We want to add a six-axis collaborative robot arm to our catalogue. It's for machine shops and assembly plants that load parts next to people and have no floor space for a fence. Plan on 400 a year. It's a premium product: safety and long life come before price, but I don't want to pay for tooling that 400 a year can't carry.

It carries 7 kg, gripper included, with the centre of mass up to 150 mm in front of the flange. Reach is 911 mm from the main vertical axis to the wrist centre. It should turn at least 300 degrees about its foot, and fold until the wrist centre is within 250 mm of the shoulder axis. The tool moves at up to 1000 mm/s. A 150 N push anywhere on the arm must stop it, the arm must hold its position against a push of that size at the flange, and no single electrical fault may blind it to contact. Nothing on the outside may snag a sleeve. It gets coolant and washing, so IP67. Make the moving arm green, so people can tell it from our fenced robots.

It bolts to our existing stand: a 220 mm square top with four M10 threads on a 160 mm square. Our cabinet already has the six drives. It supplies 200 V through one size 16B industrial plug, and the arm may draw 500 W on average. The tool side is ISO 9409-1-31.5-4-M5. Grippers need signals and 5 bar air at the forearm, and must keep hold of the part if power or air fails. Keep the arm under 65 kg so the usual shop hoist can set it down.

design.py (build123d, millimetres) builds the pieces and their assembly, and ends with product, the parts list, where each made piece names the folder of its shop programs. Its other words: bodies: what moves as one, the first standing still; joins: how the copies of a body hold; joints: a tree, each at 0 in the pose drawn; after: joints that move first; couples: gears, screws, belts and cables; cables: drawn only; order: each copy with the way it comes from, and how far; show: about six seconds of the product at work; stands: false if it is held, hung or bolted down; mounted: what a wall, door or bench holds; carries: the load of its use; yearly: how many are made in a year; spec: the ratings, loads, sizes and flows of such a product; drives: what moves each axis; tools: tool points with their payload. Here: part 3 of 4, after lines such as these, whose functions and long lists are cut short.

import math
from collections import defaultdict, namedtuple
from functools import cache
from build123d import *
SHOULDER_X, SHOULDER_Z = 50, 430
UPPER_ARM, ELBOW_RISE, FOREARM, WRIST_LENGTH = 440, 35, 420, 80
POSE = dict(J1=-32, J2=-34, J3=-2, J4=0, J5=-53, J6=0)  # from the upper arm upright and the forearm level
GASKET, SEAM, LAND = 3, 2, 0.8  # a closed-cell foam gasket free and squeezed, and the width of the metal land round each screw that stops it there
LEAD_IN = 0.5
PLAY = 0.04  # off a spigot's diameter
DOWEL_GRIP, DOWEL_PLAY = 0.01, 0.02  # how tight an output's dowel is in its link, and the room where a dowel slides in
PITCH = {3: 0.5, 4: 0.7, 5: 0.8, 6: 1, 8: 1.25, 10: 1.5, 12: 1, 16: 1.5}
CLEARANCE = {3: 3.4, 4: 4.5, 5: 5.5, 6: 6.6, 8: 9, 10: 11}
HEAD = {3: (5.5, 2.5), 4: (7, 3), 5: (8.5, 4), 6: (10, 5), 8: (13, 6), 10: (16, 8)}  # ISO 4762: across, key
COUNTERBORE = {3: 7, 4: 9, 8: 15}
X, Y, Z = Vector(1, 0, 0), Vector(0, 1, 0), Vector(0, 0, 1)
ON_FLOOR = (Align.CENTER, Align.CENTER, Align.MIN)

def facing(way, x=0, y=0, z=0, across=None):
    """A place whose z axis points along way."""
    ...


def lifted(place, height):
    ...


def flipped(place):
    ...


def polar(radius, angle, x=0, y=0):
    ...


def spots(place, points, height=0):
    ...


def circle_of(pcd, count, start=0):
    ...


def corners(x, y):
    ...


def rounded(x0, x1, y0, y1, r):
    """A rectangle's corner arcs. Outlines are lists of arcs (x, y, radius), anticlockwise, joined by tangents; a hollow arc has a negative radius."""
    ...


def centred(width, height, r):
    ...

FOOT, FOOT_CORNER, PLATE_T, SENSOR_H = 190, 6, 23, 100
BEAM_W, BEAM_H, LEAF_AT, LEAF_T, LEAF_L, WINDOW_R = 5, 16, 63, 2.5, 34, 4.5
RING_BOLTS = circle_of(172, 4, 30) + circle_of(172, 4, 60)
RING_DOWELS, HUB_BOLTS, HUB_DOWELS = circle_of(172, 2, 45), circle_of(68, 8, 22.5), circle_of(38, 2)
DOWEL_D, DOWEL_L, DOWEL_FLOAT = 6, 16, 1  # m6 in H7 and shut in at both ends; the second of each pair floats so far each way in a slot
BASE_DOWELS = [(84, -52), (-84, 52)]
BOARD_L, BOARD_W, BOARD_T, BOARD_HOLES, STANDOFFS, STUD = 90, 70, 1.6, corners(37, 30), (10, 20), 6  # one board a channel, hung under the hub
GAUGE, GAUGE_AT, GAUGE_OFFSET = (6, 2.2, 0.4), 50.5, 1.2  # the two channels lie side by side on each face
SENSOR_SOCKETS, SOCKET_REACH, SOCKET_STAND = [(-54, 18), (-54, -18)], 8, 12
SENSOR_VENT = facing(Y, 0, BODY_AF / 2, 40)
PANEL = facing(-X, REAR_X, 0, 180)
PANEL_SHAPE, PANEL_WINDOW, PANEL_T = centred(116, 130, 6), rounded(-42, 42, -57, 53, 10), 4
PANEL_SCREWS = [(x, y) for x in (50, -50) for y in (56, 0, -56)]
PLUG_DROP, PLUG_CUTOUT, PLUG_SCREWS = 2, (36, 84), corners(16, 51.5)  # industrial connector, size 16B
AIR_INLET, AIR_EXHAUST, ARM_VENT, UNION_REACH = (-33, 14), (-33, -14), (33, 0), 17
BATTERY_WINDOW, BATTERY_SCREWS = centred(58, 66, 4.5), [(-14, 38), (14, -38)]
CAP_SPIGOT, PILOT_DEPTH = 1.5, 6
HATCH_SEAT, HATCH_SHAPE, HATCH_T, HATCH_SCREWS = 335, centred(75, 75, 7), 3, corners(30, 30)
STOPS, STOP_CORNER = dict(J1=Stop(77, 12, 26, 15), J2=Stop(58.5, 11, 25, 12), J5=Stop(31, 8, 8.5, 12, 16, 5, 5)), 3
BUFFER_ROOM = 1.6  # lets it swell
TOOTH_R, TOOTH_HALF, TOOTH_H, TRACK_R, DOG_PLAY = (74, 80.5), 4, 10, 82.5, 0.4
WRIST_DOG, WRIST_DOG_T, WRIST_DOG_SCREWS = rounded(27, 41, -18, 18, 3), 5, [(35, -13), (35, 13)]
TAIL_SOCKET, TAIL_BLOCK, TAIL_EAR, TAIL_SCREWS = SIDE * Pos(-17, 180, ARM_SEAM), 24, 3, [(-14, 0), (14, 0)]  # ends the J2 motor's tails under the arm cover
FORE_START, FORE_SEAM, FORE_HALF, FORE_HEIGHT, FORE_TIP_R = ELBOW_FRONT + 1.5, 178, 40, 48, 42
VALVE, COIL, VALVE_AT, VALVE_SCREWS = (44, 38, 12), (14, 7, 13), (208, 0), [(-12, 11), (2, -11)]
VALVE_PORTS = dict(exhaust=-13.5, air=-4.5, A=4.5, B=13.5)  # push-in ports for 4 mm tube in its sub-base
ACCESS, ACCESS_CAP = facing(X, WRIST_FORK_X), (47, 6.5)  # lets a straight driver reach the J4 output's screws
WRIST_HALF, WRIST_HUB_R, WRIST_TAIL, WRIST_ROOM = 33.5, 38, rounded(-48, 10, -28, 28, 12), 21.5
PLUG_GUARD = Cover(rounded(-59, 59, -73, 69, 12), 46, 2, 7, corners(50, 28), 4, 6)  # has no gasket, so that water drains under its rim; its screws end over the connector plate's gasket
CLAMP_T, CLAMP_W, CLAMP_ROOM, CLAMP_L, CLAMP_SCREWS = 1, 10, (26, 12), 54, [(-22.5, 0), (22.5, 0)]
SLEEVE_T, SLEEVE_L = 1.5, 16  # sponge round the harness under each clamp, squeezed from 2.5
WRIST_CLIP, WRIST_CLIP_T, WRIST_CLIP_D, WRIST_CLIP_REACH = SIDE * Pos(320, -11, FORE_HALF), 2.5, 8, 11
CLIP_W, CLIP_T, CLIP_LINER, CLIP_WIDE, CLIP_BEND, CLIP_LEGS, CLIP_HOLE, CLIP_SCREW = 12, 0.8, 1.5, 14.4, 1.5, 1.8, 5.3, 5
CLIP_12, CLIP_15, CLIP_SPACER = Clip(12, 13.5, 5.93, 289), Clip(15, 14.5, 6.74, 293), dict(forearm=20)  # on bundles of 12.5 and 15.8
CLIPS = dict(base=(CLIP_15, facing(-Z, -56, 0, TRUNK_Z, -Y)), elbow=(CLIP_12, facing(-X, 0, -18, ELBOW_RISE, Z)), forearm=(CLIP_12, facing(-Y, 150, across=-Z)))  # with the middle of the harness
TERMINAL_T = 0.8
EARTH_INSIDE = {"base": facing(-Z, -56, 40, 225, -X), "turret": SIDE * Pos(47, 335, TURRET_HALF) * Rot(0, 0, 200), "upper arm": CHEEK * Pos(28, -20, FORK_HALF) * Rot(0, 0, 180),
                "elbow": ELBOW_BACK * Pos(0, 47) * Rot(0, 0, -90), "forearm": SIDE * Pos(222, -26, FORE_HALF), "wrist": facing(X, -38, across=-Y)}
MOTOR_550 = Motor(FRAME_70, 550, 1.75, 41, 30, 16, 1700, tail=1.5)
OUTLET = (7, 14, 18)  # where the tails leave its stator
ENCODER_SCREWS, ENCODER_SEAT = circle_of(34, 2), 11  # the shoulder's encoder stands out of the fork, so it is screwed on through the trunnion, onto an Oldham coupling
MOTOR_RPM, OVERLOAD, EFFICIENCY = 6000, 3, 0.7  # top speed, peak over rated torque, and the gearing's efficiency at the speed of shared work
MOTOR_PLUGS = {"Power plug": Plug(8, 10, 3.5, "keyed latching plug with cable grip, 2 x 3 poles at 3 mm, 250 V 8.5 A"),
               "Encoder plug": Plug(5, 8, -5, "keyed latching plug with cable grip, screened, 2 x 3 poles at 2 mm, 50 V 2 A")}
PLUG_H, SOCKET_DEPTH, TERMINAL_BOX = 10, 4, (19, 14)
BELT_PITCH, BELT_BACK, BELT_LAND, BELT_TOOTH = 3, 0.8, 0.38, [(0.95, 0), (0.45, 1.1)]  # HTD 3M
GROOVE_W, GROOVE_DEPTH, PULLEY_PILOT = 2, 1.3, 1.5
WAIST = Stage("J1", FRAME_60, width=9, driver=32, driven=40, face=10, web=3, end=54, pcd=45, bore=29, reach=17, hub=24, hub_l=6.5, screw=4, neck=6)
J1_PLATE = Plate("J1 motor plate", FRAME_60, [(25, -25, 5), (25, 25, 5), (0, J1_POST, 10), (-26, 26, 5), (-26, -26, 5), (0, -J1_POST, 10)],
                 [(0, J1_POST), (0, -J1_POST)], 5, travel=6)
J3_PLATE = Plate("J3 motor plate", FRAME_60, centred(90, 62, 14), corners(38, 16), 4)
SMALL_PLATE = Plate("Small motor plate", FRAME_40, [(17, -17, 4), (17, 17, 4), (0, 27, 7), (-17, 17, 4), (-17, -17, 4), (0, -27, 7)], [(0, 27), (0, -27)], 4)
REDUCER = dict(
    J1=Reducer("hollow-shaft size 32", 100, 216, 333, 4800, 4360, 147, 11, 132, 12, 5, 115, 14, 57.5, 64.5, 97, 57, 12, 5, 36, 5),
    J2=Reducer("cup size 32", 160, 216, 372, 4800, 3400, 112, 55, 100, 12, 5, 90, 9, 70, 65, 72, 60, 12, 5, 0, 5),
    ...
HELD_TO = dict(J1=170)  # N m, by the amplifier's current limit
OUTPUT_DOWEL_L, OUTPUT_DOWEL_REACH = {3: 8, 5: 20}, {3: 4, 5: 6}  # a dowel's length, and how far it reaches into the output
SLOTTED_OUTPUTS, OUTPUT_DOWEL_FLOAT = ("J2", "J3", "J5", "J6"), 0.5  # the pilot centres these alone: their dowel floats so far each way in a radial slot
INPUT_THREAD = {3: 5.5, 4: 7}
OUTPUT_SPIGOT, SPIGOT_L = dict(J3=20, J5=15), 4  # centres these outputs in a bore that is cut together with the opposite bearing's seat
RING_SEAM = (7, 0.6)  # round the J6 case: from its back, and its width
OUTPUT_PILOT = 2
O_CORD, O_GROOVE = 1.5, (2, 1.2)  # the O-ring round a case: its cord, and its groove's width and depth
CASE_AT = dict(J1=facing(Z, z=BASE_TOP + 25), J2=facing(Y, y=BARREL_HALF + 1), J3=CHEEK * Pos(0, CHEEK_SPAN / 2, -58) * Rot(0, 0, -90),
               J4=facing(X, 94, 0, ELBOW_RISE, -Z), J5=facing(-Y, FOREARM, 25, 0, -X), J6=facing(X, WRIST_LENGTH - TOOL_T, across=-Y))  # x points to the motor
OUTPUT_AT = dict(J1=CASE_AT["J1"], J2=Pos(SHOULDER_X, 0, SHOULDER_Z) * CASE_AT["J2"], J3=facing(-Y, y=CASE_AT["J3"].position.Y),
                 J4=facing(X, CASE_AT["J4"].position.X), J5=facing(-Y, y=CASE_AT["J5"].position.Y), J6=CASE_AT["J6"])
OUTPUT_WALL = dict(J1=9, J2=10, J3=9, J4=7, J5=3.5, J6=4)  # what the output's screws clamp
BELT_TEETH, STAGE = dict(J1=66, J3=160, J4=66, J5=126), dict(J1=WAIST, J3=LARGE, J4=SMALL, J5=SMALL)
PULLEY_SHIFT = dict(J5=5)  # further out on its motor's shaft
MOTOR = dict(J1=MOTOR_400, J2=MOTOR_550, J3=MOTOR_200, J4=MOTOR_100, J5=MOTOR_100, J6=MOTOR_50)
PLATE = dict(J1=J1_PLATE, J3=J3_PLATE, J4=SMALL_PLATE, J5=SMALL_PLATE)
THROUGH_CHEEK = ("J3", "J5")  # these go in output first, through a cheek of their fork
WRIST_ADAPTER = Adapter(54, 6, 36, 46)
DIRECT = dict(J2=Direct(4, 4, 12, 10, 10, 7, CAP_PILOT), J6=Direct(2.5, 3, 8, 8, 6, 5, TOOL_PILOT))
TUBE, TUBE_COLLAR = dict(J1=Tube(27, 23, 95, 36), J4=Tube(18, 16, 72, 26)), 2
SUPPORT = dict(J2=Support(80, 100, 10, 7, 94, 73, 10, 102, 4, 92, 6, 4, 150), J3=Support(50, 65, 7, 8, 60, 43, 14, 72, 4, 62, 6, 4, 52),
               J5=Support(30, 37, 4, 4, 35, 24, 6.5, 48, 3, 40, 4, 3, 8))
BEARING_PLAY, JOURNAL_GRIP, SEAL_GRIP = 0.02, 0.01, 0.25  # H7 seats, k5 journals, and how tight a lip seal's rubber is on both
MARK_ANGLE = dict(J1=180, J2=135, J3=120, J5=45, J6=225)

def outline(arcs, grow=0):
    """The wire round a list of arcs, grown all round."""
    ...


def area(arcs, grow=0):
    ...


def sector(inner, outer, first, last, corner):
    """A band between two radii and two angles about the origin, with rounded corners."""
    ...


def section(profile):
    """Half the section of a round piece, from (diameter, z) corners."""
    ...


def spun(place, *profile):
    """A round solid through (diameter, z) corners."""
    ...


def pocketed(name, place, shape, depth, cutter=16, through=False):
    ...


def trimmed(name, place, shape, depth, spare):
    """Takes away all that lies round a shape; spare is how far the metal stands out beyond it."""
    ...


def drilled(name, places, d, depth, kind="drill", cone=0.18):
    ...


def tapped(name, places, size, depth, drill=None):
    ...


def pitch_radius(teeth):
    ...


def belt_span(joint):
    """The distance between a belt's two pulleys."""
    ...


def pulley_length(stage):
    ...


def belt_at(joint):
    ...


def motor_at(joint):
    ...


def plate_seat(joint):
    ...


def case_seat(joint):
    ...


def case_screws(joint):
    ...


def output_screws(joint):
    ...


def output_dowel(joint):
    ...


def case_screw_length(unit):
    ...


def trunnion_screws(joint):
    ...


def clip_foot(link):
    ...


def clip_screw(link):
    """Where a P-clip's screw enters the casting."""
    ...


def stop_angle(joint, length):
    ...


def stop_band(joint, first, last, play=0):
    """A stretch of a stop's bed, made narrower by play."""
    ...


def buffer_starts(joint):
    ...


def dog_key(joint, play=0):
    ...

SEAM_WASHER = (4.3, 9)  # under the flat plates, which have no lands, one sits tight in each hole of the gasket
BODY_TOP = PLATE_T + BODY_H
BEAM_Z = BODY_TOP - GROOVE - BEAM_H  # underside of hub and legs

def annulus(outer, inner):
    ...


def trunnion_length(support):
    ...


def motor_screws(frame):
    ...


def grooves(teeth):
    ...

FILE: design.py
def make_j5_stop_dog():
    """Cut from bar that is sold hardened and tempered. Its head lies on z = 0, with the key under it."""
    length, rim = FORE_HALF - WRIST_HALF + STOPS["J5"].depth - 0.5, REDUCER["J5"].od / 2 + DOG_PLAY
    with BuildPart() as dog:
        extrude(area(WRIST_DOG).moved(Pos(0, 0, -length)), length + WRIST_DOG_T, dir=Z)
        trimmed("key", facing(-Z, z=-length), dog_key("J5"), length, spare=14)
        drilled("screws", spots(facing(-Z), WRIST_DOG_SCREWS), CLEARANCE[3], WRIST_DOG_T + 0.5)
        pocketed("room for the J5 flange", Pos(0, 0, WRIST_DOG_T), sector(rim - 12, rim, -45, 45, 4.5), WRIST_DOG_T + DOG_PLAY / 2, cutter=8)
    return dog.part


def stop_buffer(joint):
    with BuildPart() as buffer:
        extrude(stop_band(joint, 0, stop_angle(joint, STOPS[joint].length), BUFFER_ROOM), STOPS[joint].height, dir=Z)
    return buffer.part


def make_j1_buffer():
    return stop_buffer("J1")


def make_j2_buffer():
    return stop_buffer("J2")


def make_j5_buffer():
    return stop_buffer("J5")


# Sheet pieces


def motor_plate(plate):
    with BuildPart() as piece:
        with BuildSketch():
            add(area(plate.shape))
            Circle(plate.frame.pilot / 2 + 0.15, mode=Mode.SUBTRACT)
            with Locations(*plate.slots):
                SlotCenterToCenter(plate.travel, CLEARANCE[plate.screw], mode=Mode.SUBTRACT)
        extrude(amount=plate.frame.plate)
        tapped("motor screws", spots(Location(), motor_screws(plate.frame), plate.frame.plate), plate.frame.screw, plate.frame.plate + 2)
    return piece.part


def make_j1_motor_plate():
    return motor_plate(J1_PLATE)


def make_j3_motor_plate():
    return motor_plate(J3_PLATE)


def make_small_motor_plate():
    return motor_plate(SMALL_PLATE)


def make_connector_plate():
    with BuildPart() as plate:
        with BuildSketch():
            add(area(PANEL_SHAPE))
            with Locations((0, -PLUG_DROP)):
                RectangleRounded(*PLUG_CUTOUT, 3, mode=Mode.SUBTRACT)
            with Locations(*PANEL_SCREWS):
                Circle(CLEARANCE[4] / 2, mode=Mode.SUBTRACT)
        extrude(amount=PANEL_T)
        tapped("connector screws", spots(Pos(0, -PLUG_DROP, PANEL_T), PLUG_SCREWS), 4, PANEL_T + 2)
        tapped("air ports", spots(Location(), [AIR_INLET, AIR_EXHAUST, ARM_VENT], PANEL_T), 12, PANEL_T + 2)
        tapped("plug guard screws", spots(Location(), PLUG_GUARD.screws, PANEL_T), 4, PANEL_T + 2)
    return plate.part


def make_hatch_plate():
    with BuildPart() as plate:
        extrude(area(HATCH_SHAPE), HATCH_T)
        with Locations(*HATCH_SCREWS):
            Hole(CLEARANCE[4] / 2)
    return plate.part


def make_harness_clamp():
    half, high = CLAMP_ROOM[0] / 2, CLAMP_ROOM[1]
    with BuildPart() as clamp:
        with BuildSketch(Plane.XZ) as hat:
            side = [(half, high), (half, 0), (CLAMP_L / 2, 0), (CLAMP_L / 2, CLAMP_T), (half + CLAMP_T, CLAMP_T), (half + CLAMP_T, high + CLAMP_T)]
            Polygon(*side, *[(-x, z) for x, z in side[::-1]], align=None)
            for radius, bends in ((CLAMP_T, (side[0], side[4])), (2 * CLAMP_T, (side[1], side[5]))):
                fillet([v for v in hat.vertices() if any(math.dist((abs(v.X), v.Y), bend) < 0.01 for bend in bends)], radius)
        extrude(amount=CLAMP_W / 2, both=True)
        with Locations(*CLAMP_SCREWS):
            Hole(CLEARANCE[3] / 2)
    return clamp.part


# Bought pieces


def lathed(*profile):
    with BuildPart() as piece:
        revolve(section(profile), Axis.Z)
    return piece.part


def sleeve(bore, d, low, high):
    return lathed((bore, low), (d, low), (d, high), (bore, high))


def make_screw(size, length):
    head, key = HEAD[size]
    with BuildPart() as screw:
        add(spun(Location(), (0.8 * size, -length), (size, 0.1 * size - length), (size, 0), (head, 0), (head, 0.9 * size), (head - 0.2 * size, size)))
        with BuildSketch(Plane.XY.offset(size)):
            RegularPolygon(key / 2, 6, major_radius=False)
        extrude(amount=-0.55 * size, mode=Mode.SUBTRACT)
    return screw.part


def make_set_screw(size, length):
    with BuildPart() as screw:
        add(spun(Location(), (0.75 * size, -length), (size, 0.125 * size - length), (size, 0)))
        with BuildSketch():
            RegularPolygon(size / 4, 6, major_radius=False)
        extrude(amount=-0.4 * length, mode=Mode.SUBTRACT)
    return screw.part


def keyed(frame, play=0):
    """A motor shaft's section with its key."""
    with BuildSketch() as shaft:
        Circle((frame.shaft - play) / 2)
        with Locations((frame.shaft / 2, 0)):
            Rectangle(0.8 * frame.key - 10 * play, frame.key - play)
    return shaft.face()


def make_motor_stator(motor):
    frame = motor.frame
    with BuildPart() as stator:
        with BuildSketch():
            Rectangle(frame.side, frame.side)
            Circle(frame.corner / 2, mode=Mode.INTERSECT)
        extrude(amount=-motor.stator)
        chamfer(stator.faces().sort_by(Axis.Z)[0].edges(), frame.chamfer)
        with BuildSketch(Plane.XY.offset(-frame.flange)):  # room for the screws' heads
            with PolarLocations(frame.pcd / 2 + 5, 4, 45):
                SlotCenterToCenter(10, 2 * frame.screw + 1)
        extrude(amount=-motor.stator, mode=Mode.SUBTRACT)
        Cylinder((frame.pilot - PLAY) / 2, frame.pilot_h, align=ON_FLOOR)
        with Locations(*motor_screws(frame)):
            Hole(CLEARANCE[frame.screw] / 2)
        Hole(frame.shaft / 2 + 0.05)
        add(spun(Location(), (frame.side / 2 + 1, 3 - motor.stator), (frame.side / 2 + 1, -frame.flange)), mode=Mode.SUBTRACT)
        if motor is MOTOR_550:
            with Locations(((frame.side + OUTLET[0]) / 2, 0, -motor.stator / 2)):
                Box(*OUTLET)
    return stator.part


def end_thread(motor):
    """Place, size and depth of the thread in a shaft that carries a wave generator."""
    return next(((Pos(0, 0, motor.frame.shaft_l), each.screw, each.length - each.web + 2) for joint, each in DIRECT.items() if MOTOR[joint] is motor), None)


def make_motor_rotor(motor):
    frame, shaft = motor.frame, motor.frame.shaft - 0.01
    low, high = 3.2 - motor.stator, -frame.flange - 0.2
    with BuildPart() as rotor:
        add(spun(Location(), (shaft, -motor.stator - motor.brake - motor.tail), (shaft, low), (frame.side / 2, low), (frame.side / 2, high), (shaft, high), (shaft, frame.pilot_h + 2)))
        extrude(keyed(frame, 0.01).moved(Pos(0, 0, frame.pilot_h + 2)), frame.shaft_l - frame.pilot_h - 2)
        if end_thread(motor):
            at, size, depth = end_thread(motor)
            add(spun(at, (size, -depth), (size, 0)), mode=Mode.SUBTRACT)
    return rotor.part


def box_at(motor):
    """The floor of a motor's sockets."""
    return facing(X, motor.frame.side / 2 - SOCKET_DEPTH, 0, -motor.stator - motor.brake / 2, Z)


def plug_shape(plug, play=0):
    """Keyed by one cut corner."""
    a, b = (plug.thick - play) / 2, (plug.wide - play) / 2
    return Face(Wire.make_polygon([(-a, -b), (a - 2, -b), (a, 2 - b), (a, b), (-a, b)]))


def plug_latch():
    """An arm down the outside of the terminal box, with its barb."""
    wall = TERMINAL_BOX[1] / 2 + 0.05
    side = [(0, PLUG_H - 1), (wall, PLUG_H - 1), (wall, 2.5), (wall - 0.55, 2.5), (wall, 0.8), (wall + 0.8, 0.8), (wall + 0.8, PLUG_H), (0, PLUG_H)]
    return Solid.extrude(Face(Wire.make_polygon([(-2, y, z) for y, z in side])), X * 4)


def terminal_box(floor, length=SOCKET_DEPTH + 4):
    add(Solid.extrude(area(centred(*TERMINAL_BOX, 0.5)), -Z * length).moved(lifted(floor, SOCKET_DEPTH)))
    for plug in MOTOR_PLUGS.values():
        add([room.moved(floor * Pos(plug.offset, 0)) for room in (Solid.extrude(plug_shape(plug), Z * SOCKET_DEPTH), plug_latch())], mode=Mode.SUBTRACT)


TAIL_BOX = facing(-Y, 0, SOCKET_DEPTH - TAIL_BLOCK, TERMINAL_BOX[1] / 2)  # looks down into the arm's window, latches outward


def make_tail_socket():
    with BuildPart() as socket:
        extrude(area([(*at, 5) for at in TAIL_SCREWS]), TAIL_EAR)
        terminal_box(TAIL_BOX, TAIL_BLOCK)
        with Locations(*TAIL_SCREWS):
            Hole(CLEARANCE[3] / 2)
    return socket.part


def encoder_screws(height=0):
    return spots(facing(-Z, z=-MOTOR_550.stator - MOTOR_550.brake), ENCODER_SCREWS, height)


def make_motor_brake(motor):
    with BuildPart() as brake:
        with Locations((0, 0, -motor.stator - motor.brake / 2)):
            Cylinder(motor.frame.round / 2, motor.brake)
            Hole(motor.frame.shaft / 2 + 0.05)
        if motor is MOTOR_550:
            add([spun(at, (3, -6), (3, 0)) for at in encoder_screws()], mode=Mode.SUBTRACT)
        else:
            terminal_box(box_at(motor))
    return brake.part


def make_motor_encoder(motor):
    d, bore, top = motor.frame.round - 3, motor.frame.shaft + 1, -motor.stator - motor.brake
    with BuildPart() as encoder:
        revolve(section([(0, top - motor.encoder), (d - 4, top - motor.encoder), (d, top - motor.encoder + 2), (d, top), (bore, top), (bore, top - 7), (0, top - 7)]), Axis.Z)
        if motor is MOTOR_550:
            add([spun(at, (CLEARANCE[3], 0), (CLEARANCE[3], ENCODER_SEAT), (6, ENCODER_SEAT), (6, motor.encoder)) for at in encoder_screws()], mode=Mode.SUBTRACT)
    return encoder.part


def make_motor_plug(name):
    with BuildPart() as plug:
        extrude(plug_shape(MOTOR_PLUGS[name], PLAY), PLUG_H)
        add(plug_latch())
    return plug.part


def set_screw_at(stage, radius):
    return facing(Y, 0, radius, stage.reach - stage.width / 2 - 1.5 - stage.hub_l / 2)


def make_motor_pulley(stage):
    """In the motor's frame."""
    d, low, high = 2 * (pitch_radius(stage.driver) - BELT_LAND), stage.reach - stage.width / 2 - 0.5, stage.reach + stage.width / 2 + 0.5
    with BuildPart() as pulley:
        add(spun(Location(), (stage.hub, low - 1 - stage.hub_l), (stage.hub, low - 1), (d + 4, low - 1), (d + 4, low), (d, low), (d, high), (d + 4, high), (d + 4, high + 1)))
        extrude([groove.moved(Pos(0, 0, low)) for groove in grooves(stage.driver)], high - low, mode=Mode.SUBTRACT)
        extrude(keyed(stage.frame), high + 1, mode=Mode.SUBTRACT)
        add(spun(set_screw_at(stage, 0), (3, 0), (3, stage.hub)), mode=Mode.SUBTRACT)
    return pulley.part


def make_belt(joint):
    stage, span, length = STAGE[joint], belt_span(joint), BELT_TEETH[joint] * BELT_PITCH
    large, small = pitch_radius(stage.driven), pitch_radius(stage.driver)
    normal = math.degrees(math.acos((large - small) / span))
    wrap, run = large * math.radians(180 - normal), span * math.sin(math.radians(normal))

    def point(s, depth):  # s along the pitch line, from the far side of the large pulley
        side, s = (1, s % length) if s % length < length / 2 else (-1, -s % length)
        if s < wrap:
            x, y = polar(large - depth, 180 - math.degrees(s / large))
        elif s < wrap + run:
            x, y = polar(s - wrap, normal - 90, *polar(large - depth, normal))
        else:
            x, y = polar(small - depth, normal - math.degrees((s - wrap - run) / small), span)
        return x, side * y

    tooth = [(-u, h) for u, h in BELT_TOOTH] + BELT_TOOTH[::-1]
    teeth = Wire.make_polygon([point(k * BELT_PITCH + u, BELT_LAND + h) for k in range(BELT_TEETH[joint]) for u, h in tooth])
    with BuildPart() as belt:
        extrude(Face(outline([(0, 0, large), (span, 0, small)], BELT_BACK), [teeth]).moved(Pos(0, 0, -stage.width / 2)), stage.width, dir=Z)
    return belt.part


def output_length(joint):
    unit = REDUCER[joint]
    return min(max(unit.nose + 3, round(0.42 * unit.length)), unit.length - 6)


def wave_generator(joint, play=0):
    unit, top = REDUCER[joint], -output_length(joint) - 0.2
    hub, step = STAGE[joint].end - PLAY if joint in STAGE else MOTOR[joint].frame.shaft + 12, (top - unit.length) / 2
    cam = max(unit.out - 2, hub + 4)
    return spun(Location(), *[(d + 2 * play, z) for d, z in ((hub, -unit.end), (hub, step - play), (cam, step - play), (cam, top + play))])


def o_ring_z(joint):
    unit = REDUCER[joint]
    return 3 - unit.nose if joint in THROUGH_CHEEK else -3 - unit.nose - unit.flange


def make_case_seal(joint):
    with BuildPart() as ring:
        with Locations((0, 0, o_ring_z(joint))):
            Torus((REDUCER[joint].body + O_CORD) / 2 - O_GROOVE[1], O_CORD / 2)
    return ring.part


def rear_seat(joint):
    """The recess in the back of a directly driven case, as diameter and depth, and the places of the threads round it."""
    frame, back = MOTOR[joint].frame, facing(-Z, z=-REDUCER[joint].length)
    if joint == "J6":
        return WRIST_ADAPTER.spigot, OUTPUT_PILOT + 0.5, spots(back, circle_of(WRIST_ADAPTER.pcd, 4))
    return frame.pilot, frame.pilot_h + 0.5, spots(back, motor_screws(frame))

def make_reducer_case(joint):
    unit = REDUCER[joint]
    with BuildPart() as case:
        add(spun(Location(), (unit.body - 1, -unit.length), (unit.body, LEAD_IN - unit.length), (unit.body, -unit.proud - LEAD_IN), (unit.body - 1, -unit.proud)))
        if unit.od > unit.body:
            add(spun(Location(), (unit.od, -unit.nose - unit.flange), (unit.od, -unit.nose)))
            extrude(annulus(unit.body + 2, unit.body - 2 * O_GROOVE[1]).moved(Pos(0, 0, o_ring_z(joint))), O_GROOVE[0] / 2, both=True, mode=Mode.SUBTRACT)
        else:
            with BuildSketch(Plane.XY.offset(-unit.nose)):  # scallops for the screws' heads
                with PolarLocations(unit.pcd / 2 + 5, unit.count, 180 / unit.count):
                    SlotCenterToCenter(10, COUNTERBORE[unit.screw])
            extrude(amount=unit.nose, mode=Mode.SUBTRACT)
            extrude(annulus(unit.body + 2, unit.body - 1).moved(Pos(0, 0, RING_SEAM[0] - unit.length)), RING_SEAM[1], mode=Mode.SUBTRACT)
            extrude(area(centred(3, 1, 0.4)).moved(Rot(0, 0, MARK_ANGLE["J6"]) * Pos(unit.out / 2 + 1, 0, -unit.proud)), -0.5, mode=Mode.SUBTRACT)  # zero mark for the tool's dowel hole
        with Locations(*case_screws(joint)):
            Hole(CLEARANCE[unit.screw] / 2)
        Hole(unit.out / 2 + 0.1, output_length(joint) + 0.2)
        add(wave_generator(joint, 0.1), mode=Mode.SUBTRACT)
        if joint in DIRECT:
            (d, depth, holes), screw = rear_seat(joint), MOTOR[joint].frame.screw
            add(spun(Pos(0, 0, -unit.length), (d, 0), (d, depth)), mode=Mode.SUBTRACT)
            Hole(MOTOR[joint].frame.shaft / 2 + 6)
            add([spun(at, (screw, -8), (screw, 0)) for at in holes], mode=Mode.SUBTRACT)
    return case.part


def output_thread(joint):
    return 2 * REDUCER[joint].out_screw + 2


def make_reducer_output(joint):
    unit, d = REDUCER[joint], REDUCER[joint].out - PLAY
    dowel, width, depth = output_dowel(joint).position, unit.dowel + DOWEL_PLAY, OUTPUT_DOWEL_REACH[unit.dowel] + LEAD_IN
    with BuildPart() as output:
        add(spun(Location(), (d, -output_length(joint)), (d, -LEAD_IN), (d - 1, 0)))
        with Locations(*output_screws(joint)):
            Hole(unit.out_screw / 2, output_thread(joint))
        if joint in SLOTTED_OUTPUTS:
            with BuildSketch():
                SlotCenterPoint(dowel, dowel + dowel.normalized() * OUTPUT_DOWEL_FLOAT, width)
            extrude(amount=-depth, mode=Mode.SUBTRACT)
        else:
            with Locations(dowel):
                Hole(width / 2, depth)
        if unit.bore:
            Hole(unit.bore / 2)
        elif joint in DIRECT:
            Hole(DIRECT[joint].pilot / 2, PILOT_DEPTH)
            Hole(DIRECT[joint].plug / 2)
        else:
            spigot = OUTPUT_SPIGOT[joint] - PLAY / 2
            add(spun(Location(), (spigot, 0), (spigot, SPIGOT_L - LEAD_IN), (spigot - 2 * LEAD_IN, SPIGOT_L)))
    return output.part


def shaft_end(joint):
    """Of a motor that drives directly, in its reducer's frame."""
    return CASE_AT[joint].inverse() * lifted(motor_at(joint), MOTOR[joint].frame.shaft_l)


def make_reducer_input(joint):
    """The wave generator with its shaft."""
    unit = REDUCER[joint]
    with BuildPart() as shaft:
        add(wave_generator(joint))
        if joint in DIRECT:
            web, hole, room = DIRECT[joint].web, CLEARANCE[DIRECT[joint].screw], COUNTERBORE[DIRECT[joint].screw]
            extrude(keyed(MOTOR[joint].frame).moved(shaft_end(joint)), -unit.end, mode=Mode.SUBTRACT)
            add(spun(shaft_end(joint), (hole, 0), (hole, web), (room, web), (room, unit.end)), mode=Mode.SUBTRACT)
        else:
            size = STAGE[joint].screw
            add([spun(at, (size, 0), (size, INPUT_THREAD[size])) for at in spots(Location(), circle_of(STAGE[joint].pcd, 6), -unit.end)], mode=Mode.SUBTRACT)
            if unit.bore:
                Hole(unit.bore / 2)
    return shaft.part


def make_bearing_ring(joint, outer):
    support = SUPPORT[joint]
    middle, edge = (support.d + support.od) / 2, 0.3
    seat, race, way = (support.od - BEARING_PLAY, middle + 0.1, -1) if outer else (support.d, middle - 0.1, 1)
    return lathed((race, 0), (seat + 2 * way * edge, 0), (seat, edge), (seat, support.width - edge), (seat + 2 * way * edge, support.width), (race, support.width))


def make_cable_bush(joint):
    """Lines a trunnion, and snaps out behind it."""
    s = SUPPORT[joint]
    d, length = s.bore + 0.2, s.flange_t + trunnion_length(s)
    return lathed((d - 1.6, -length - 1.5), (d - 0.4, -length - 1.5), (d + 1.2, -length), (d + 1.2, 0.3 - length), (d, 0.9 - length), (d, 0), (d + 5, 0), (d + 4, 1.5), (d, 1.5), (d - 1.6, 0.5))


def make_lip_seal(joint):
    s = SUPPORT[joint]
    rim = (s.od - s.d) / 4
    od, lip = s.od + SEAL_GRIP, s.d - SEAL_GRIP
    return lathed((od, 0), (od, s.seal), (s.d + 1, s.seal), (lip, 0.4 * s.seal), (lip, 0.2 * s.seal), (s.d + rim, 0.2 * s.seal), (s.d + rim + 1, 0.75 * s.seal),
                  (s.od - rim, 0.75 * s.seal), (s.od - rim, 0))


HOOD_W, HOOD_L, HOOD_H, SOCKET_H, SOCKET_FLANGE = 43, 94, 75, 24, 4  # industrial connector, size 16B
LEVER_PIVOT, LEVER_CATCH, LEVER_RIVET, GLAND_PITCH, HOOD_SEAL = (27, 16), (24, 30), (37, 23), 36, 4


def make_connector_housing():
    with BuildPart() as housing:
        extrude(area(centred(HOOD_W + 2, 113, 4)), SOCKET_FLANGE)
        extrude(area(centred(HOOD_W, HOOD_L, 5)), SOCKET_H - HOOD_SEAL)
        extrude(area(centred(*PLUG_CUTOUT, 3)), SOCKET_H, mode=Mode.SUBTRACT)
        with Locations(*PLUG_SCREWS):
            Hole(CLEARANCE[4] / 2)
        add([spun(facing(X * side, 0, way * LEVER_PIVOT[0], LEVER_PIVOT[1]), (5, HOOD_W / 2 - 1), (5, HOOD_W / 2 + 2.9), (9, HOOD_W / 2 + 2.9), (8, HOOD_W / 2 + 5))
             for side, way in corners(1, 1)])
    return housing.part


def make_connector_seal():
    with BuildPart() as seal:
        extrude(area(centred(HOOD_W, HOOD_L, 5), -0.5), 1.25 * HOOD_SEAL)  # before the levers draw the hood down
        extrude(area(centred(*PLUG_CUTOUT, 3)), SOCKET_H, mode=Mode.SUBTRACT)
    return seal.part


def make_connector_insert():
    with BuildPart() as insert:
        extrude(area(centred(*PLUG_CUTOUT, 3)), SOCKET_H + 12)
        with Locations((0, 0, SOCKET_H + 12)), GridLocations(5, 6, 6, 12):
            Hole(1, 8)
    return insert.part


def make_connector_hood():
    with BuildPart() as hood:
        add(Solid.make_loft([outline(centred(HOOD_W, length, 5)).moved(Pos(0, 0, SOCKET_H + z)) for z, length in ((0, HOOD_L), (32, HOOD_L), (HOOD_H, 80))], ruled=True))
        fillet(hood.faces().sort_by(Axis.Z)[-1].edges(), 3)
        extrude(area(centred(*PLUG_CUTOUT, 3)), SOCKET_H + 40, mode=Mode.SUBTRACT)
        extrude(area(centred(PLUG_CUTOUT[0] - 2, 70, 3)), SOCKET_H + HOOD_H - 6, mode=Mode.SUBTRACT)
        for side in (1, -1):  # sunk panels and catch pins
            face = facing(X * side, side * HOOD_W / 2, 0, SOCKET_H)
            for panel in ([(37, 38, 3), (31, 67, 3), (-31, 67, 3), (-37, 38, 3)], rounded(6, 41, 11, 30, 2), rounded(-41, -6, 11, 30, 2)):
                extrude(area(panel).moved(face), -1, mode=Mode.SUBTRACT)
            add([spun(at, (5, -1), (5, 3)) for at in spots(face, [(way * LEVER_CATCH[0], LEVER_CATCH[1] - SOCKET_H) for way in (1, -1)])])
        with Locations((0, 0, SOCKET_H + HOOD_H)), GridLocations(1, GLAND_PITCH, 1, 2):
            Hole(12.5, 7)
    return hood.part


def make_connector_lever():
    cheek, end = [(*LEVER_PIVOT, 8), (45, 22, 3), (45, 30, 3), (*LEVER_CATCH, 8)], HOOD_L / 2 + 0.1
    bridge, grip = [(end, 22), (end + 0.8, 22), (end + 0.8, 33), (end, 33)], [(end, 31), (63, 40), (62.3, 41.3), (end, 33)]
    with BuildPart() as lever:
        for side in (1, -1):
            for arcs, thick in ((cheek, 1.5), ([(*LEVER_PIVOT, 6), (*LEVER_RIVET, 4)], 2.7)):  # cheek and link
                with BuildSketch(Plane.YZ.offset(side * (HOOD_W / 2 + 0.1))):
                    add(area(arcs))
                    with Locations(LEVER_PIVOT, LEVER_CATCH):
                        Circle(2.5, mode=Mode.SUBTRACT)
                extrude(amount=side * thick)
            add(spun(facing(X * side, 0, *LEVER_RIVET), (5, HOOD_W / 2 + 2), (4, HOOD_W / 2 + 4)))
        for side, half in ((bridge, HOOD_W / 2 + 0.6), (grip, 12)):
            with BuildSketch(Plane.YZ):
                Polygon(*side, align=None)
            extrude(amount=half, both=True)
    return lever.part


def fitting(thread, reach, across, hexagon, d, height, bore):
    """A screwed fitting: the thread under z = 0, then a hexagon and a round neck."""
    with BuildPart() as piece:
        add(spun(Location(), (thread, -reach), (thread, 0), (d, 0), (d, height - 1), (d - 2, height)))
        with BuildSketch():
            RegularPolygon(across / 2, 6, major_radius=False)
        extrude(amount=hexagon)
        Hole(bore / 2)
    return piece.part


def make_air_union():
    """The tube goes 12 into each end."""
    with BuildPart() as union:
        add(fitting(12, UNION_REACH - 3, 14, 4, 10, 11, 2.5))
        add(spun(Location(), (10, -UNION_REACH), (10, 3 - UNION_REACH)))
        add([spun(Location(), (4, z), (4, z + 12)) for z in (-UNION_REACH, -1)], mode=Mode.SUBTRACT)
    return union.part


def make_vent():
    with BuildPart() as vent:
        add(fitting(12, 6, 14, 3, 13, 6, 5))
        add(spun(Location(), (6, 4), (6, 5)))  # membrane
    return vent.part


def make_panel_socket():
    with BuildPart() as socket:
        add(fitting(16, SOCKET_REACH, 19, 3, 14, SOCKET_STAND, 8))
        add(spun(Location(), (9, -SOCKET_REACH), (9, 6)))  # potted insert
    return socket.part


def make_gland():
    with BuildPart() as gland:
        add(fitting(25, 6, 29, 5, 26, 22, 11))
        with BuildSketch(Plane.XY.offset(9)):
            RegularPolygon(14.5, 6, major_radius=False)
        extrude(amount=10)
    return gland.part


CELL_D, CELL_L, CELL_PITCH, BOX_FLANGE = 14.5, 50.5, 15.6, 2
CELLS = [Pos(-CELL_L / 2, (k - 1.5) * CELL_PITCH, -7) * Rot(0, 90, 0) for k in range(4)]


def make_battery_box():
    with BuildPart() as box:
        extrude(area(centred(62, 83, 5)), BOX_FLANGE)
        extrude(area(BATTERY_WINDOW, -0.5), -16)
        add([spun(at, (CELL_D + 0.3, 0), (CELL_D + 0.3, CELL_L)) for at in CELLS], mode=Mode.SUBTRACT)
        with Locations((0, 0, -7)), GridLocations(1, CELL_PITCH, 1, len(CELLS)):
            Box(CELL_L, CELL_D - 0.7, 10, align=ON_FLOOR, mode=Mode.SUBTRACT)
        with Locations(*BATTERY_SCREWS):
            Hole(CLEARANCE[3] / 2)
    return box.part


def make_valve():
    with BuildPart() as valve:
        Box(VALVE[0] - 10, VALVE[1], 6, align=ON_FLOOR)
        with Locations((COIL[0] / 2, 0)):
            Box(VALVE[0] - COIL[0], 15, VALVE[2], align=ON_FLOOR)
        with Locations(((COIL[0] - VALVE[0]) / 2, 0)), GridLocations(1, COIL[1] + 1, 1, 2):
            Box(*COIL, align=ON_FLOOR)
        with Locations((VALVE[0] / 2 - 7, 0)):
            Box(14, VALVE[1], VALVE[2], align=ON_FLOOR)
        add([spun(facing(X, VALVE[0] / 2, y, VALVE[2] / 2), (4, -12), (4, -1), (7.5, -1), (7.5, 0)) for y in VALVE_PORTS.values()], mode=Mode.SUBTRACT)  # push-in ports
        with Locations(*VALVE_SCREWS):
            Hole(CLEARANCE[3] / 2)
    return valve.part


def make_cable_clip():
    with BuildPart() as clip:
        with BuildSketch(Plane.YZ):
            with Locations((WRIST_CLIP_REACH / 2 - 2, WRIST_CLIP_T / 2)):
                Rectangle(WRIST_CLIP_REACH + 4, WRIST_CLIP_T)
            with Locations((WRIST_CLIP_REACH, WRIST_CLIP_D / 2 + 1.2)):
                Circle(WRIST_CLIP_D / 2 + 1)
                Circle(WRIST_CLIP_D / 2, mode=Mode.SUBTRACT)
        extrude(amount=4, both=True)
        Hole(CLEARANCE[3] / 2)
    return clip.part


def make_p_clip_band(clip):
    loop, bend, end = clip.d / 2 + CLIP_LINER + CLIP_T / 2, CLIP_BEND + CLIP_T / 2, clip.reach + CLIP_W / 2
    middle, upper = loop + CLIP_T / 2, CLIP_LEGS - CLIP_T / 2
    fall = math.degrees(math.asin((middle - upper - bend) / (loop + bend)))
    knee = polar(loop + bend, fall)[0]
    with BuildPart() as band:
        with BuildLine(Plane.XZ) as path:
            Line((end, CLIP_T / 2), (0, CLIP_T / 2))
            CenterArc((0, middle), loop, -90, -270 - fall)
            CenterArc((knee, upper + bend), bend, 180 - fall, 90 + fall)
            Line((knee, upper), (end, upper))
        with BuildSketch(Plane((end, 0, CLIP_T / 2), Y, -X)):
            Rectangle(CLIP_W, CLIP_T)
        sweep(path=path.line)
        with Locations((clip.reach, 0)):
            Cylinder(CLIP_HOLE / 2, 10, mode=Mode.SUBTRACT)
        fillet(band.edges().filter_by(Axis.Z).group_by(Axis.X)[-1], 0.4 * CLIP_W)
    return band.part


def make_p_clip_liner(clip, lip=0.8):
    with BuildPart() as liner:
        with BuildSketch(Plane.YZ) as channel:
            with Locations((0, (CLIP_T + CLIP_LINER - lip) / 2)):
                Rectangle(CLIP_WIDE, CLIP_T + CLIP_LINER + lip)
            with Locations((0, CLIP_T / 2)):
                Rectangle(CLIP_W + 0.1, CLIP_T + 0.1, mode=Mode.SUBTRACT)
            with Locations((0, -0.5)):
                Rectangle(CLIP_W - 4, 1.2, mode=Mode.SUBTRACT)
        extrude(amount=clip.run)
        revolve(channel.sketch, Axis((0, 0, clip.d / 2 + CLIP_LINER + CLIP_T), Y), clip.arc)
        split(bisect_by=Plane.XY)
    return liner.part


def make_harness_sleeve():
    with BuildPart() as wrap:
        with BuildSketch(Plane.XZ), Locations((0, CLAMP_ROOM[1] / 2)):
            RectangleRounded(*CLAMP_ROOM, 2 * SLEEVE_T)
            RectangleRounded(*[size - 2 * SLEEVE_T for size in CLAMP_ROOM], SLEEVE_T, mode=Mode.SUBTRACT)
        extrude(amount=SLEEVE_L / 2, both=True)
    return wrap.part


def make_standoff(length, size=3, across=5.5):
    undercut, down = 1.5 * PITCH[size], (Align.CENTER, Align.CENTER, Align.MAX)
    with BuildPart() as standoff:
        Cylinder(0.59 * across, length, align=ON_FLOOR)
        chamfer(standoff.edges().filter_by(GeomType.CIRCLE), 0.08 * across)
        with BuildSketch():
            RegularPolygon(across / 2, 6, major_radius=False, rotation=30)
        extrude(amount=length, mode=Mode.INTERSECT)
        with Locations((0, 0, length)):
            Cylinder(size / 2, STUD, align=down, mode=Mode.SUBTRACT)
        Cylinder(size / 2 - 0.65 * PITCH[size], undercut, align=down)
        with Locations((0, 0, -undercut)):
            Cylinder(size / 2, STUD - undercut, align=down)
        chamfer(standoff.edges().group_by(Axis.Z)[0], 0.6 * PITCH[size])
    return standoff.part


def make_access_cap():
    d, width = ACCESS_CAP[0] + SEAL_GRIP, ACCESS_CAP[1]
    return lathed((0, 0), (d, 0), (d, 1 - width), (d - 1, -width), (d - 4, -width), (d - 4, -2), (0, -2))


def make_ring_terminal():
    with BuildPart() as terminal:
        extrude(area([(0, 0, 4), (4, 0, 2)]), TERMINAL_T)
        Hole(2.15)
    return terminal.part


# Assembly
# Screws are class 12.9 and go in with a sealing threadlocker; those of the covers draw the lands down on the casting.
# The screws of the cast covers, the plug guard and the battery lid are tightened to 0.7 N m (M3) and 1.2 N m (M4), and no more: the narrow lands carry their whole preload.
# Flange sealant closes the bare joints: sensor body to bottom plate, base to top plate, trunnions, J2 and J5 stop dogs, shoulder cap, reducer outputs and the J6 case.
# The earth wire runs from stud to stud through all six castings. Paint is masked off the machined faces, and off the connector plate under the plug guard's lands, so that the lands earth covers and guard and the connector its plate.

FRAME = dict(base=Location(), turret=Rot(0, 0, POSE["J1"]))
FRAME["upper arm"] = FRAME["turret"] * Pos(SHOULDER_X, 0, SHOULDER_Z) * Rot(0, POSE["J2"], 0)
FRAME["elbow"] = FRAME["upper arm"] * Pos(0, 0, UPPER_ARM) * Rot(0, -POSE["J3"], 0)
FRAME["forearm"] = FRAME["elbow"] * Pos(0, 0, ELBOW_RISE) * Rot(POSE["J4"], 0, 0)
FRAME["wrist"] = FRAME["forearm"] * Pos(FOREARM, 0, 0) * Rot(0, -POSE["J5"], 0)
FRAME["flange"] = FRAME["wrist"] * Rot(POSE["J6"], 0, 0)
LINKS = dict(zip(POSE, zip(FRAME, list(FRAME)[1:])))  # each joint's inner and outer link
HOME = {joint: links[joint == "J2"] for joint, links in LINKS.items()}  # the link that carries its motor
DRIVEN = {joint: links[joint != "J2"] for joint, links in LINKS.items()}
AXIS = dict(J1=Z, J2=Y, J3=-Y, J4=X, J5=-Y, J6=X)
SOCKET_TURN = dict(J1=180, J2=180, J3=0, J4=-90, J5=0, J6=0)  # which way each motor's socket faces
GREEN, GREY = "#5fd35c paint", "#33363b paint"
PIECES, COPIES, BODIES, JOINS, ORDER, COUPLES, DRIVES, ROTORS = {}, defaultdict(list), defaultdict(list), [], [], [], [], []


def made(name, material, finish, **more):
    PIECES[name] = dict(folder=name.lower().replace(" ", "_"), material=material, finish=finish, **more)
    return name


def bought(name, article, material=None, finish=None, grams=None, **more):
    PIECES[name] = {key: value for key, value in dict(bought=article, material=material, finish=finish, grams=grams, **more).items() if value}
    return name


def point(place):
    return [round(v, 4) for v in place.position]


def way(place):
    return [round(v, 7) for v in Plane(place).z_dir]


def threads(places, size, depth, male=False):
    return [{"male": male, "d": size, "pitch": PITCH.get(size, 1.5), "from": point(at), "to": point(lifted(at, -depth))} for at in places]


def copy(name, link, place=Location(), body=None):
    """Sets one more copy of a piece at a place on a link, and gives the copy's name."""
    COPIES[name].append(FRAME[link] * place)
    BODIES[body or link].append(f"{name}-{len(COPIES[name])}")
    return BODIES[body or link][-1]


def put(names, link, place, travel):
    """A step in which copies come in from where the place's z axis points."""
    return {"put": names, "from": way(FRAME[link] * place), "travel": travel}


def by_way(step, link, *moves):
    """The step with a way of several moves, from its place outward, in the link's frame."""
    return {"put": step["put"], "path": [[round(v, 5) for v in (FRAME[link] * Pos(move)).position - FRAME[link].position] for move in moves]}


def fitted(name, link, places, travel=30, body=None, on=None, join="press"):
    names = [copy(name, link, place, body) for place in places]
    JOINS.extend([each, on, join] for each in names if on)
    return put(names, link, places[0], travel)


def screwed(size, length, link, places, body=None, painted=False):
    name = bought(f"{'Cover screw' if painted else 'Screw'} M{size}x{length}", f"ISO4762 M{size}x{length}", finish=GREEN if painted else "blackened steel")
    return fitted(name, link, places, 130, body)


def group(name, *steps):
    ORDER.append({"group": name, "steps": list(steps)})
    return ["@" + name]


def casting(name, link, side, travel):
    return put([copy(made(name, "aluminium A356", GREY if link == "base" else GREEN), link)], link, facing(side), travel)


def sealed(name, link, face):
    return fitted(made(name, "foam", "black rubber" if link == "base" else "#3f9a3e plastic"), link, [lifted(face, (SEAM - GASKET) / 2)], 40)


def spaced(link, face, screws):
    return fitted(bought("Seam washer", f"plain spacer washer {SEAM_WASHER[0]} x {SEAM_WASHER[1]} x {SEAM}", "stainless steel", "stainless steel", 0.8), link, spots(face, screws))


def covered(name, seal, cover, link, face, place=None):
    """Steps that close an opening with its gasket, cover and screws."""
    rim = lifted(face, SEAM)
    length = min(n for n in (12, 16, 20, 25) if n >= cover.seat + SEAM + 1.5 * cover.size)
    return [sealed(seal, link, face), put([copy(made(name, "aluminium A356", GREY if link == "base" else GREEN), link, place or rim)], link, rim, 60),
            screwed(cover.size, length, link, spots(rim, cover.screws, cover.seat), painted=link != "base")]


def clocked(joint, pressed_into=None):
    """The dowel between a unit's output and its link. It is pressed into the bare link and only slides into the output, whose bearing so takes no press force.
    At J2 the output passes in between the cheeks: that dowel slides through both afterwards, and the cap shuts it in."""
    d = REDUCER[joint].dowel
    tip = lifted(OUTPUT_AT[joint] * output_dowel(joint), -OUTPUT_DOWEL_REACH[d])
    place = flipped(lifted(tip, OUTPUT_DOWEL_L[d])) if pressed_into else tip
    return fitted(bought(f"Output dowel {d}", f"ISO2338 {d}x{OUTPUT_DOWEL_L[d]}"), DRIVEN[joint], [place], on=pressed_into)


def reducer_steps(joint):
    """A strain wave unit, with the pulley on its input where a belt drives it."""
    unit, link, at, spinning = REDUCER[joint], HOME[joint], CASE_AT[joint], f"{joint} input"
    article = f"strain wave reducer with crossed roller bearing, {unit.kind}, {unit.ratio} to 1, {unit.mean} N m mean, {unit.peak} peak"
    in_case = joint in DIRECT and threads(rear_seat(joint)[2], MOTOR[joint].frame.screw, 8)
    in_input = joint in STAGE and threads(spots(facing(-Z, z=-unit.end), circle_of(STAGE[joint].pcd, 6)), STAGE[joint].screw, INPUT_THREAD[STAGE[joint].screw])
    in_output = threads(spots(Location(), output_screws(joint)), unit.out_screw, output_thread(joint))
    if joint in DIRECT:
        in_output += threads([Pos(0, 0, -PILOT_DEPTH)], DIRECT[joint].plug, output_length(joint) - PILOT_DEPTH)
    case = copy(bought(f"{joint} reducer case", article, "alloy steel", "blackened steel" if joint == "J6" else "grey steel", round(0.56 * unit.grams), threads=in_case), link, at)
    output = copy(bought(f"{joint} reducer output", article, "bearing steel", "blackened steel", round(0.26 * unit.grams), threads=in_output), DRIVEN[joint], OUTPUT_AT[joint])
    shaft = copy(bought(f"{joint} wave generator", article, "alloy steel", "bright steel", round(0.18 * unit.grams), threads=in_input), link, at, spinning)
    ROTORS.append({"name": spinning, "type": "hinge", "on": link, "moves": spinning, "at": point(FRAME[link] * lifted(at, 3 - unit.length)), "axis": way(FRAME[link] * at)})
    COUPLES.append({"follows": spinning, "drive": joint, "ratio": unit.ratio * (1 if joint == "J2" else -1), "between": [shaft, output], "unit": True})
    steps = [{"put": [case, output, shaft]}]
    if unit.od > unit.body:
        steps[0]["put"].append(copy(bought(f"{joint} case seal", article, "rubber NBR", "black rubber", 0.5), link, at))
    if joint in STAGE:
        stage, seat = STAGE[joint], flipped(lifted(at, PULLEY_PILOT - unit.end))
        pulley = copy(made(f"{stage.name} reducer pulley", "aluminium 6061-T6", "aluminium"), link, flipped(lifted(seat, pulley_length(stage))) if stage.neck else seat, spinning)
        steps += [put([pulley], link, seat, 30),
                  screwed(stage.screw, 2 * math.ceil(stage.web / 2) + 4, link, spots(seat, circle_of(stage.pcd, 6), PULLEY_PILOT + stage.web), spinning)]
    return steps


def plug_at(joint, name):
    box = TAIL_SOCKET * TAIL_BOX if joint == "J2" else motor_at(joint) * Rot(0, 0, SOCKET_TURN[joint]) * box_at(MOTOR[joint])
    return box * Pos(MOTOR_PLUGS[name].offset, 0)


def plugged(joint, box):
    for name, plug in MOTOR_PLUGS.items():
        step = fitted(bought(name, plug.article, "PBT", "black plastic", plug.thick / 4), HOME[joint], [plug_at(joint, name)], 60, on=box, join="snap")
        out = Plane(plug_at(joint, name)).z_dir
        ways = dict(J1=(out * 6, -Z * 90), J2=(out * 20, -Y * 60), J3=(out * 90, -Y * 150), J4=(out * 5, -X * 90), J5=(out * 6, -Y * 90))
        yield by_way(step, HOME[joint], *ways[joint]) if joint in ways else step


def motor_steps(joint, spinning):
    """A servo motor, its plate or adapter where it has one, and its screws."""
    motor, link, at, unit = MOTOR[joint], HOME[joint], motor_at(joint), REDUCER[joint]
    frame, name, turned_at, end = motor.frame, f"Motor {motor.watts} W", at * Rot(0, 0, SOCKET_TURN[joint]), end_thread(motor)
    article = f"AC servo motor 200 V {motor.watts} W, {motor.torque} N m, {frame.side} square, with 24 V brake and absolute encoder"
    parts = [copy(bought(f"{name} stator", article, "steel and copper", "black paint", round(0.55 * motor.grams)), link, turned_at),
             copy(bought(f"{name} rotor", article, "steel and magnets", "bright steel", round(0.2 * motor.grams), threads=end and threads(end[:1], *end[1:])), link, at, spinning),
             copy(bought(f"{name} brake", article, "steel", "grey steel", round(0.2 * motor.grams), threads=motor is MOTOR_550 and threads(encoder_screws(), 3, 6)), link, turned_at),
             copy(bought(f"{name} encoder", article, "PBT", "#c0281e plastic", round(0.05 * motor.grams)), link, turned_at)]
    belt = STAGE[joint].driven / STAGE[joint].driver if joint in STAGE else 1
    torque, speed = EFFICIENCY * belt * unit.ratio * motor.torque, 6 * min(MOTOR_RPM / belt, unit.rpm) / unit.ratio
    DRIVES.append({"joint": joint, "by": parts[:2], "rated": min(unit.mean, int(torque)), "peak": min(HELD_TO.get(joint, unit.peak), int(OVERLOAD * torque)), "speed": int(speed), "brake": True})
    steps = [{"put": parts}]
    if joint in STAGE:
        steps.append(fitted(made(PLATE[joint].name, "mild steel S235", "zinc steel"), link, [at]))
    elif joint == "J6":
        steps.append(put([copy(made("Wrist adapter", "aluminium 6061-T6", "aluminium"), link, flipped(lifted(at, WRIST_ADAPTER.thick)))], link, at, 30))
    return [*steps, screwed(frame.screw, frame.flange + frame.plate + 2 * (joint in DIRECT), link, spots(flipped(at), motor_screws(frame), frame.flange))]


def case_bolted(joint, name):
    unit, link, seat = REDUCER[joint], HOME[joint], case_seat(joint)
    return [put(name, link, seat, 150), screwed(unit.screw, case_screw_length(unit), link, spots(seat, case_screws(joint), unit.flange))]


def output_bolted(joint):
    size = REDUCER[joint].out_screw
    length = min(n for n in (8, 10, 12, 16, 20) if n >= OUTPUT_WALL[joint] + 1.5 * size)
    return screwed(size, length, DRIVEN[joint], spots(OUTPUT_AT[joint], output_screws(joint), OUTPUT_WALL[joint]))


def direct_drive(joint):
    link, back, spinning, direct = HOME[joint], flipped(motor_at(joint)), f"{joint} input", DIRECT[joint]
    motor = motor_steps(joint, spinning)
    stator, rotor, brake, _ = motor[0]["put"]
    if joint == "J2":  # its encoder follows through the trunnion, and its tails are drawn up to the arm's window
        mounted, plugs = [put([stator, rotor, brake], link, back, 30), motor[1]], []
    else:  # the J6 plugs go in through the wrist's trunnion
        mounted = [put(group(f"{joint} motor", *motor), link, back, 30), screwed(MOTOR[joint].frame.screw, 12, link, spots(back, circle_of(WRIST_ADAPTER.pcd, 4)))]
        plugs = plugged(joint, brake)
    drive = group(f"{joint} drive", *reducer_steps(joint), *mounted, screwed(direct.screw, direct.length, link, [CASE_AT[joint] * lifted(shaft_end(joint), direct.web)], spinning),
                  fitted(bought(f"{joint} output plug", f"ISO4026 M{direct.plug}x{direct.plug_l}"), DRIVEN[joint], [lifted(OUTPUT_AT[joint], -direct.sunk)]))
    return [*case_bolted(joint, drive), *plugs]


def belt_drive(joint):
    link, at, stage, plate, spinning = HOME[joint], motor_at(joint), STAGE[joint], PLATE[joint], f"{joint} rotor"
    reducer, motor = reducer_steps(joint), motor_steps(joint, spinning)
    wall, hub = (stage.hub - stage.frame.shaft) / 2, lifted(at, PULLEY_SHIFT.get(joint, 0))
    pulley = fitted(bought(f"{stage.name} motor pulley", f"timing pulley HTD 3M, {stage.driver} teeth, {stage.width} mm belt, bore {stage.frame.shaft}, keyway", "aluminium 6061",
                           "aluminium", stage.driver * stage.width // 11, threads=threads([set_screw_at(stage, stage.hub / 2)], 3, wall)), link, [hub], body=spinning)
    locked = fitted(bought("Set screw", "ISO4026 M3x4"), link, [hub * set_screw_at(stage, stage.frame.shaft / 2 + 4)], 8, spinning)
    length = BELT_TEETH[joint] * BELT_PITCH
    belt = copy(bought(f"{joint} belt", f"timing belt round-tooth 3 mm, {stage.width} wide, endless, {length} long, {BELT_TEETH[joint]} teeth", "rubber", "black rubber",
                       round(0.0022 * length * stage.width, 1), flexible=True), link, belt_at(joint))
    ROTORS.append({"name": spinning, "type": "hinge", "on": link, "moves": spinning, "at": point(FRAME[link] * at), "axis": way(FRAME[link] * CASE_AT[joint])})
    COUPLES.append({"follows": spinning, "drive": f"{joint} input", "between": pulley["put"] + reducer[1]["put"], "belt": belt})
    looped = [{"put": [belt], "in_place": "wound"}]  # slipped over the pulleys, then tightened by sliding the motor plate
    early, late = (looped, []) if joint == "J1" else ([], looped)
    entry = put(group(f"{joint} motor", *motor, pulley, locked, *early), link, plate_seat(joint), 140)
    if early:  # the belt rises with the motor, at the slack end of the slots, onto the reducer's pulley; then the motor is drawn outward
        entry = by_way(entry, link, -X * plate.travel / 2, -Z * 140)
    return [*case_bolted(joint, group(f"{joint} reducer", *reducer)), entry,
            screwed(plate.screw, 12 if stage is WAIST else 10, link, spots(plate_seat(joint), plate.slots, plate.frame.plate)), *late, *plugged(joint, motor[0]["put"][2])]


def supported(joint, name, inner, face, outer, seat, housing):
    """Steps for the bearing and seal in the inner link's face, and for the trunnion that enters them through the fork."""
    s = SUPPORT[joint]
    article, at = f"thin section ball bearing {s.d} x {s.od} x {s.width}", lifted(face, -s.width - s.seal)
    rings = [copy(bought(f"{joint} bearing {ring} ring", article, "bearing steel", "ground steel", s.grams / 2), inner, at, body) for ring, body in (("outer", inner), ("inner", outer))]
    seal = bought(f"{joint} lip seal", f"rotary shaft seal {s.d} x {s.od} x {s.seal}, nbr", "rubber NBR", "black rubber", round(s.grams / 4))
    pin = fitted(made(name, "steel C45", "blackened steel"), outer, [seat], 40)
    JOINS.extend([[rings[0], housing, "glue"], [rings[1], pin["put"][0], "press"]])  # retaining compound outside, where a press would let go in warm aluminium
    return ([put(rings, inner, face, 30), fitted(seal, inner, [lifted(face, -s.seal)], on=housing)],
            [pin, screwed(s.screw, 4 * s.screw - 4, outer, spots(seat, trunnion_screws(joint), s.flange_t)),
             fitted(bought(f"{joint} cable bush", f"snap-in cable bush for a {s.bore} mm hole", "TPE", "black rubber", s.bore // 10), outer, [lifted(seat, s.flange_t)], 45,
                    on=pin["put"][0], join="snap")])


def lined(joint, name, material, finish):
    link, seat = DRIVEN[joint], lifted(OUTPUT_AT[joint], OUTPUT_WALL[joint])
    return [fitted(made(name, material, finish), link, [seat], 130), screwed(3, 8, link, spots(seat, circle_of(TUBE[joint].pcd, 2), TUBE_COLLAR))]


def buffered(joint, link, face, housing):
    places = [lifted(face, -STOPS[joint].height) * Rot(0, 0, start) for start in buffer_starts(joint)]
    return fitted(made(f"{joint} buffer", "rubber", "black rubber"), link, places, on=housing, join="glue")


def clipped(link):
    d, spacer = CLIPS[link][0].d, CLIP_SPACER.get(link, 0)
    article = f"P-clip {d} mm, band {CLIP_W} wide, rubber-lined steel, M{CLIP_SCREW}"
    parts = [copy(bought(f"P-clip {d} {part}", article, material, finish, round(grams * d, 1), flexible=True), link, clip_foot(link))
             for part, material, finish, grams in (("band", "zinc steel", "zinc steel", 0.4), ("liner", "rubber", "black rubber", 0.1))]
    steps = [put(parts, link, clip_foot(link), 10), screwed(CLIP_SCREW, 10 + spacer, link, [lifted(clip_screw(link), spacer + CLIP_LEGS)])]
    if spacer:
        steps.insert(0, fitted(bought("Clip spacer", f"aluminium round spacer M{CLIP_SCREW} x {spacer}, plain, outside 10", "aluminium", "aluminium", 3), link, [clip_screw(link)]))
    return steps


def earthed(link, length=8, studs=None):
    studs = studs or [EARTH_INSIDE[link]]
    return [fitted(bought("Earth terminal", "ring terminal M4, bare, serrated", "copper", "tin", 0.3), link, studs), screwed(4, length, link, [lifted(at, TERMINAL_T) for at in studs])]


def clamped(link, places):
    wrap = bought("Harness sleeve", "sponge rubber harness sleeve, 2.5 wall", "foam", "black rubber", 0.5)
    return [fitted(wrap, link, places), fitted(made("Harness clamp", "steel DC01", "zinc steel"), link, places),
            screwed(3, 6, link, [at for place in places for at in spots(place, CLAMP_SCREWS, CLAMP_T)])]


BOARDS = [facing(-Z, z=BEAM_Z - drop) for drop in (STANDOFFS[0], sum(STANDOFFS) + BOARD_T)]
# Two channels that share nothing but the steel. On each beam a channel has one bridge across the sides, for push and twist, and one across top and underside, for lift and tipping.
# The halves of a bridge lie on opposite faces, so it reads bending only: the strain along the beam that a warm hub gives falls out
GAUGES = [[[Rot(0, 0, turn) * Pos(GAUGE_AT, 0, BEAM_Z + BEAM_H / 2) * Pos(aside * offset) * lifted(facing(out * side), thick / 2) for side in (1, -1)]
           for turn in range(0, 360, 90) for out, thick, aside in ((Y, BEAM_W, Z), (Z, BEAM_H, Y))] for offset in (-GAUGE_OFFSET, GAUGE_OFFSET)]
PLUG = PANEL * Pos(0, -PLUG_DROP, SEAM + PANEL_T)
PLUG_GUARD_RIM = lifted(PANEL, SEAM + PANEL_T + SEAM)
AIR_UNION = bought("Air union", "push-in bulkhead union M12x1 with sealing ring, a collet for 4 mm tube at each end", "brass", "nickel", 16, threads=threads([Location()], 12, UNION_REACH - 3, male=True))
VENT = bought("Vent", "two-way membrane vent M12x1, IP68", "stainless steel", "stainless steel", 9, threads=threads([Location()], 12, 6, male=True))


def panel_socket(name, poles):
    return bought(name, f"sealed circular connector M12, {poles} poles, 30 V 2 A, M16 panel thread, with a plugged tail", "brass", "nickel", 18, threads=threads([Location()], 16, SOCKET_REACH, male=True))

def build_sensor():
    """Each board is plugged up while it lies open; the bottom plate closes the unit last."""
    floor, dowel = Location(), bought("Dowel", f"ISO2338 {DOWEL_D}x{DOWEL_L}")
    bottom, body, top = (copy(made(name, steel, GREY), "base") for name, steel in (("Bottom plate", "steel C45"), ("Sensing body", "alloy steel 42CrMo4"), ("Top plate", "steel C45")))
    gauge, boards = bought("Strain gauge", "foil strain gauge, half bridge, one grid along and one across, 1000 ohm, matched to steel", "polyimide", "#c8782a plastic", 0.02), []
    for length, board in zip(STANDOFFS, BOARDS):
        standoff = bought(f"Standoff {length}", f"male-female hexagon standoff M3 x {length} + {STUD}, 5.5 across flats, brass", "brass", "brass", round(0.2226 * length, 2),
                          threads=threads([floor], 3, STUD, male=True) + threads([Pos(0, 0, length)], 3, STUD))
        boards += [fitted(standoff, "base", spots(board, BOARD_HOLES, -length)), fitted(made("Sensor board", "FR4", "green plastic"), "base", [board])]
    gauged = group("gauged body", {"put": [body]}, *[fitted(gauge, "base", [at], 10, on=body, join="glue") for channel in GAUGES for bridge in channel for at in bridge],
                   fitted(dowel, "base", spots(floor, HUB_DOWELS, BODY_TOP - DOWEL_L / 2), on=body), fitted(VENT, "base", [SENSOR_VENT]),
                   fitted(made("Sensor seal", "foam", "black rubber"), "base", [Pos(0, 0, BODY_TOP - SEAM)], on=body, join="glue"),
                   put([top], "base", floor, 30), screwed(8, 25, "base", spots(floor, HUB_BOLTS, SENSOR_H - 10)),
                   fitted(panel_socket("Sensor socket", 4), "base", spots(floor, SENSOR_SOCKETS, SENSOR_H)),
                   fitted(dowel, "base", spots(floor, BASE_DOWELS, SENSOR_H - DOWEL_L / 2), on=top), *boards, screwed(3, 6, "base", spots(BOARDS[1], BOARD_HOLES, BOARD_T)))
    sensor = group("sensor", {"put": [bottom]}, fitted(dowel, "base", spots(floor, RING_DOWELS, PLATE_T - DOWEL_L / 2), on=bottom),
                   put(gauged, "base", floor, 30), screwed(8, 25, "base", [flipped(at) for at in spots(floor, RING_BOLTS, 10)]))
    return [{"put": sensor}]
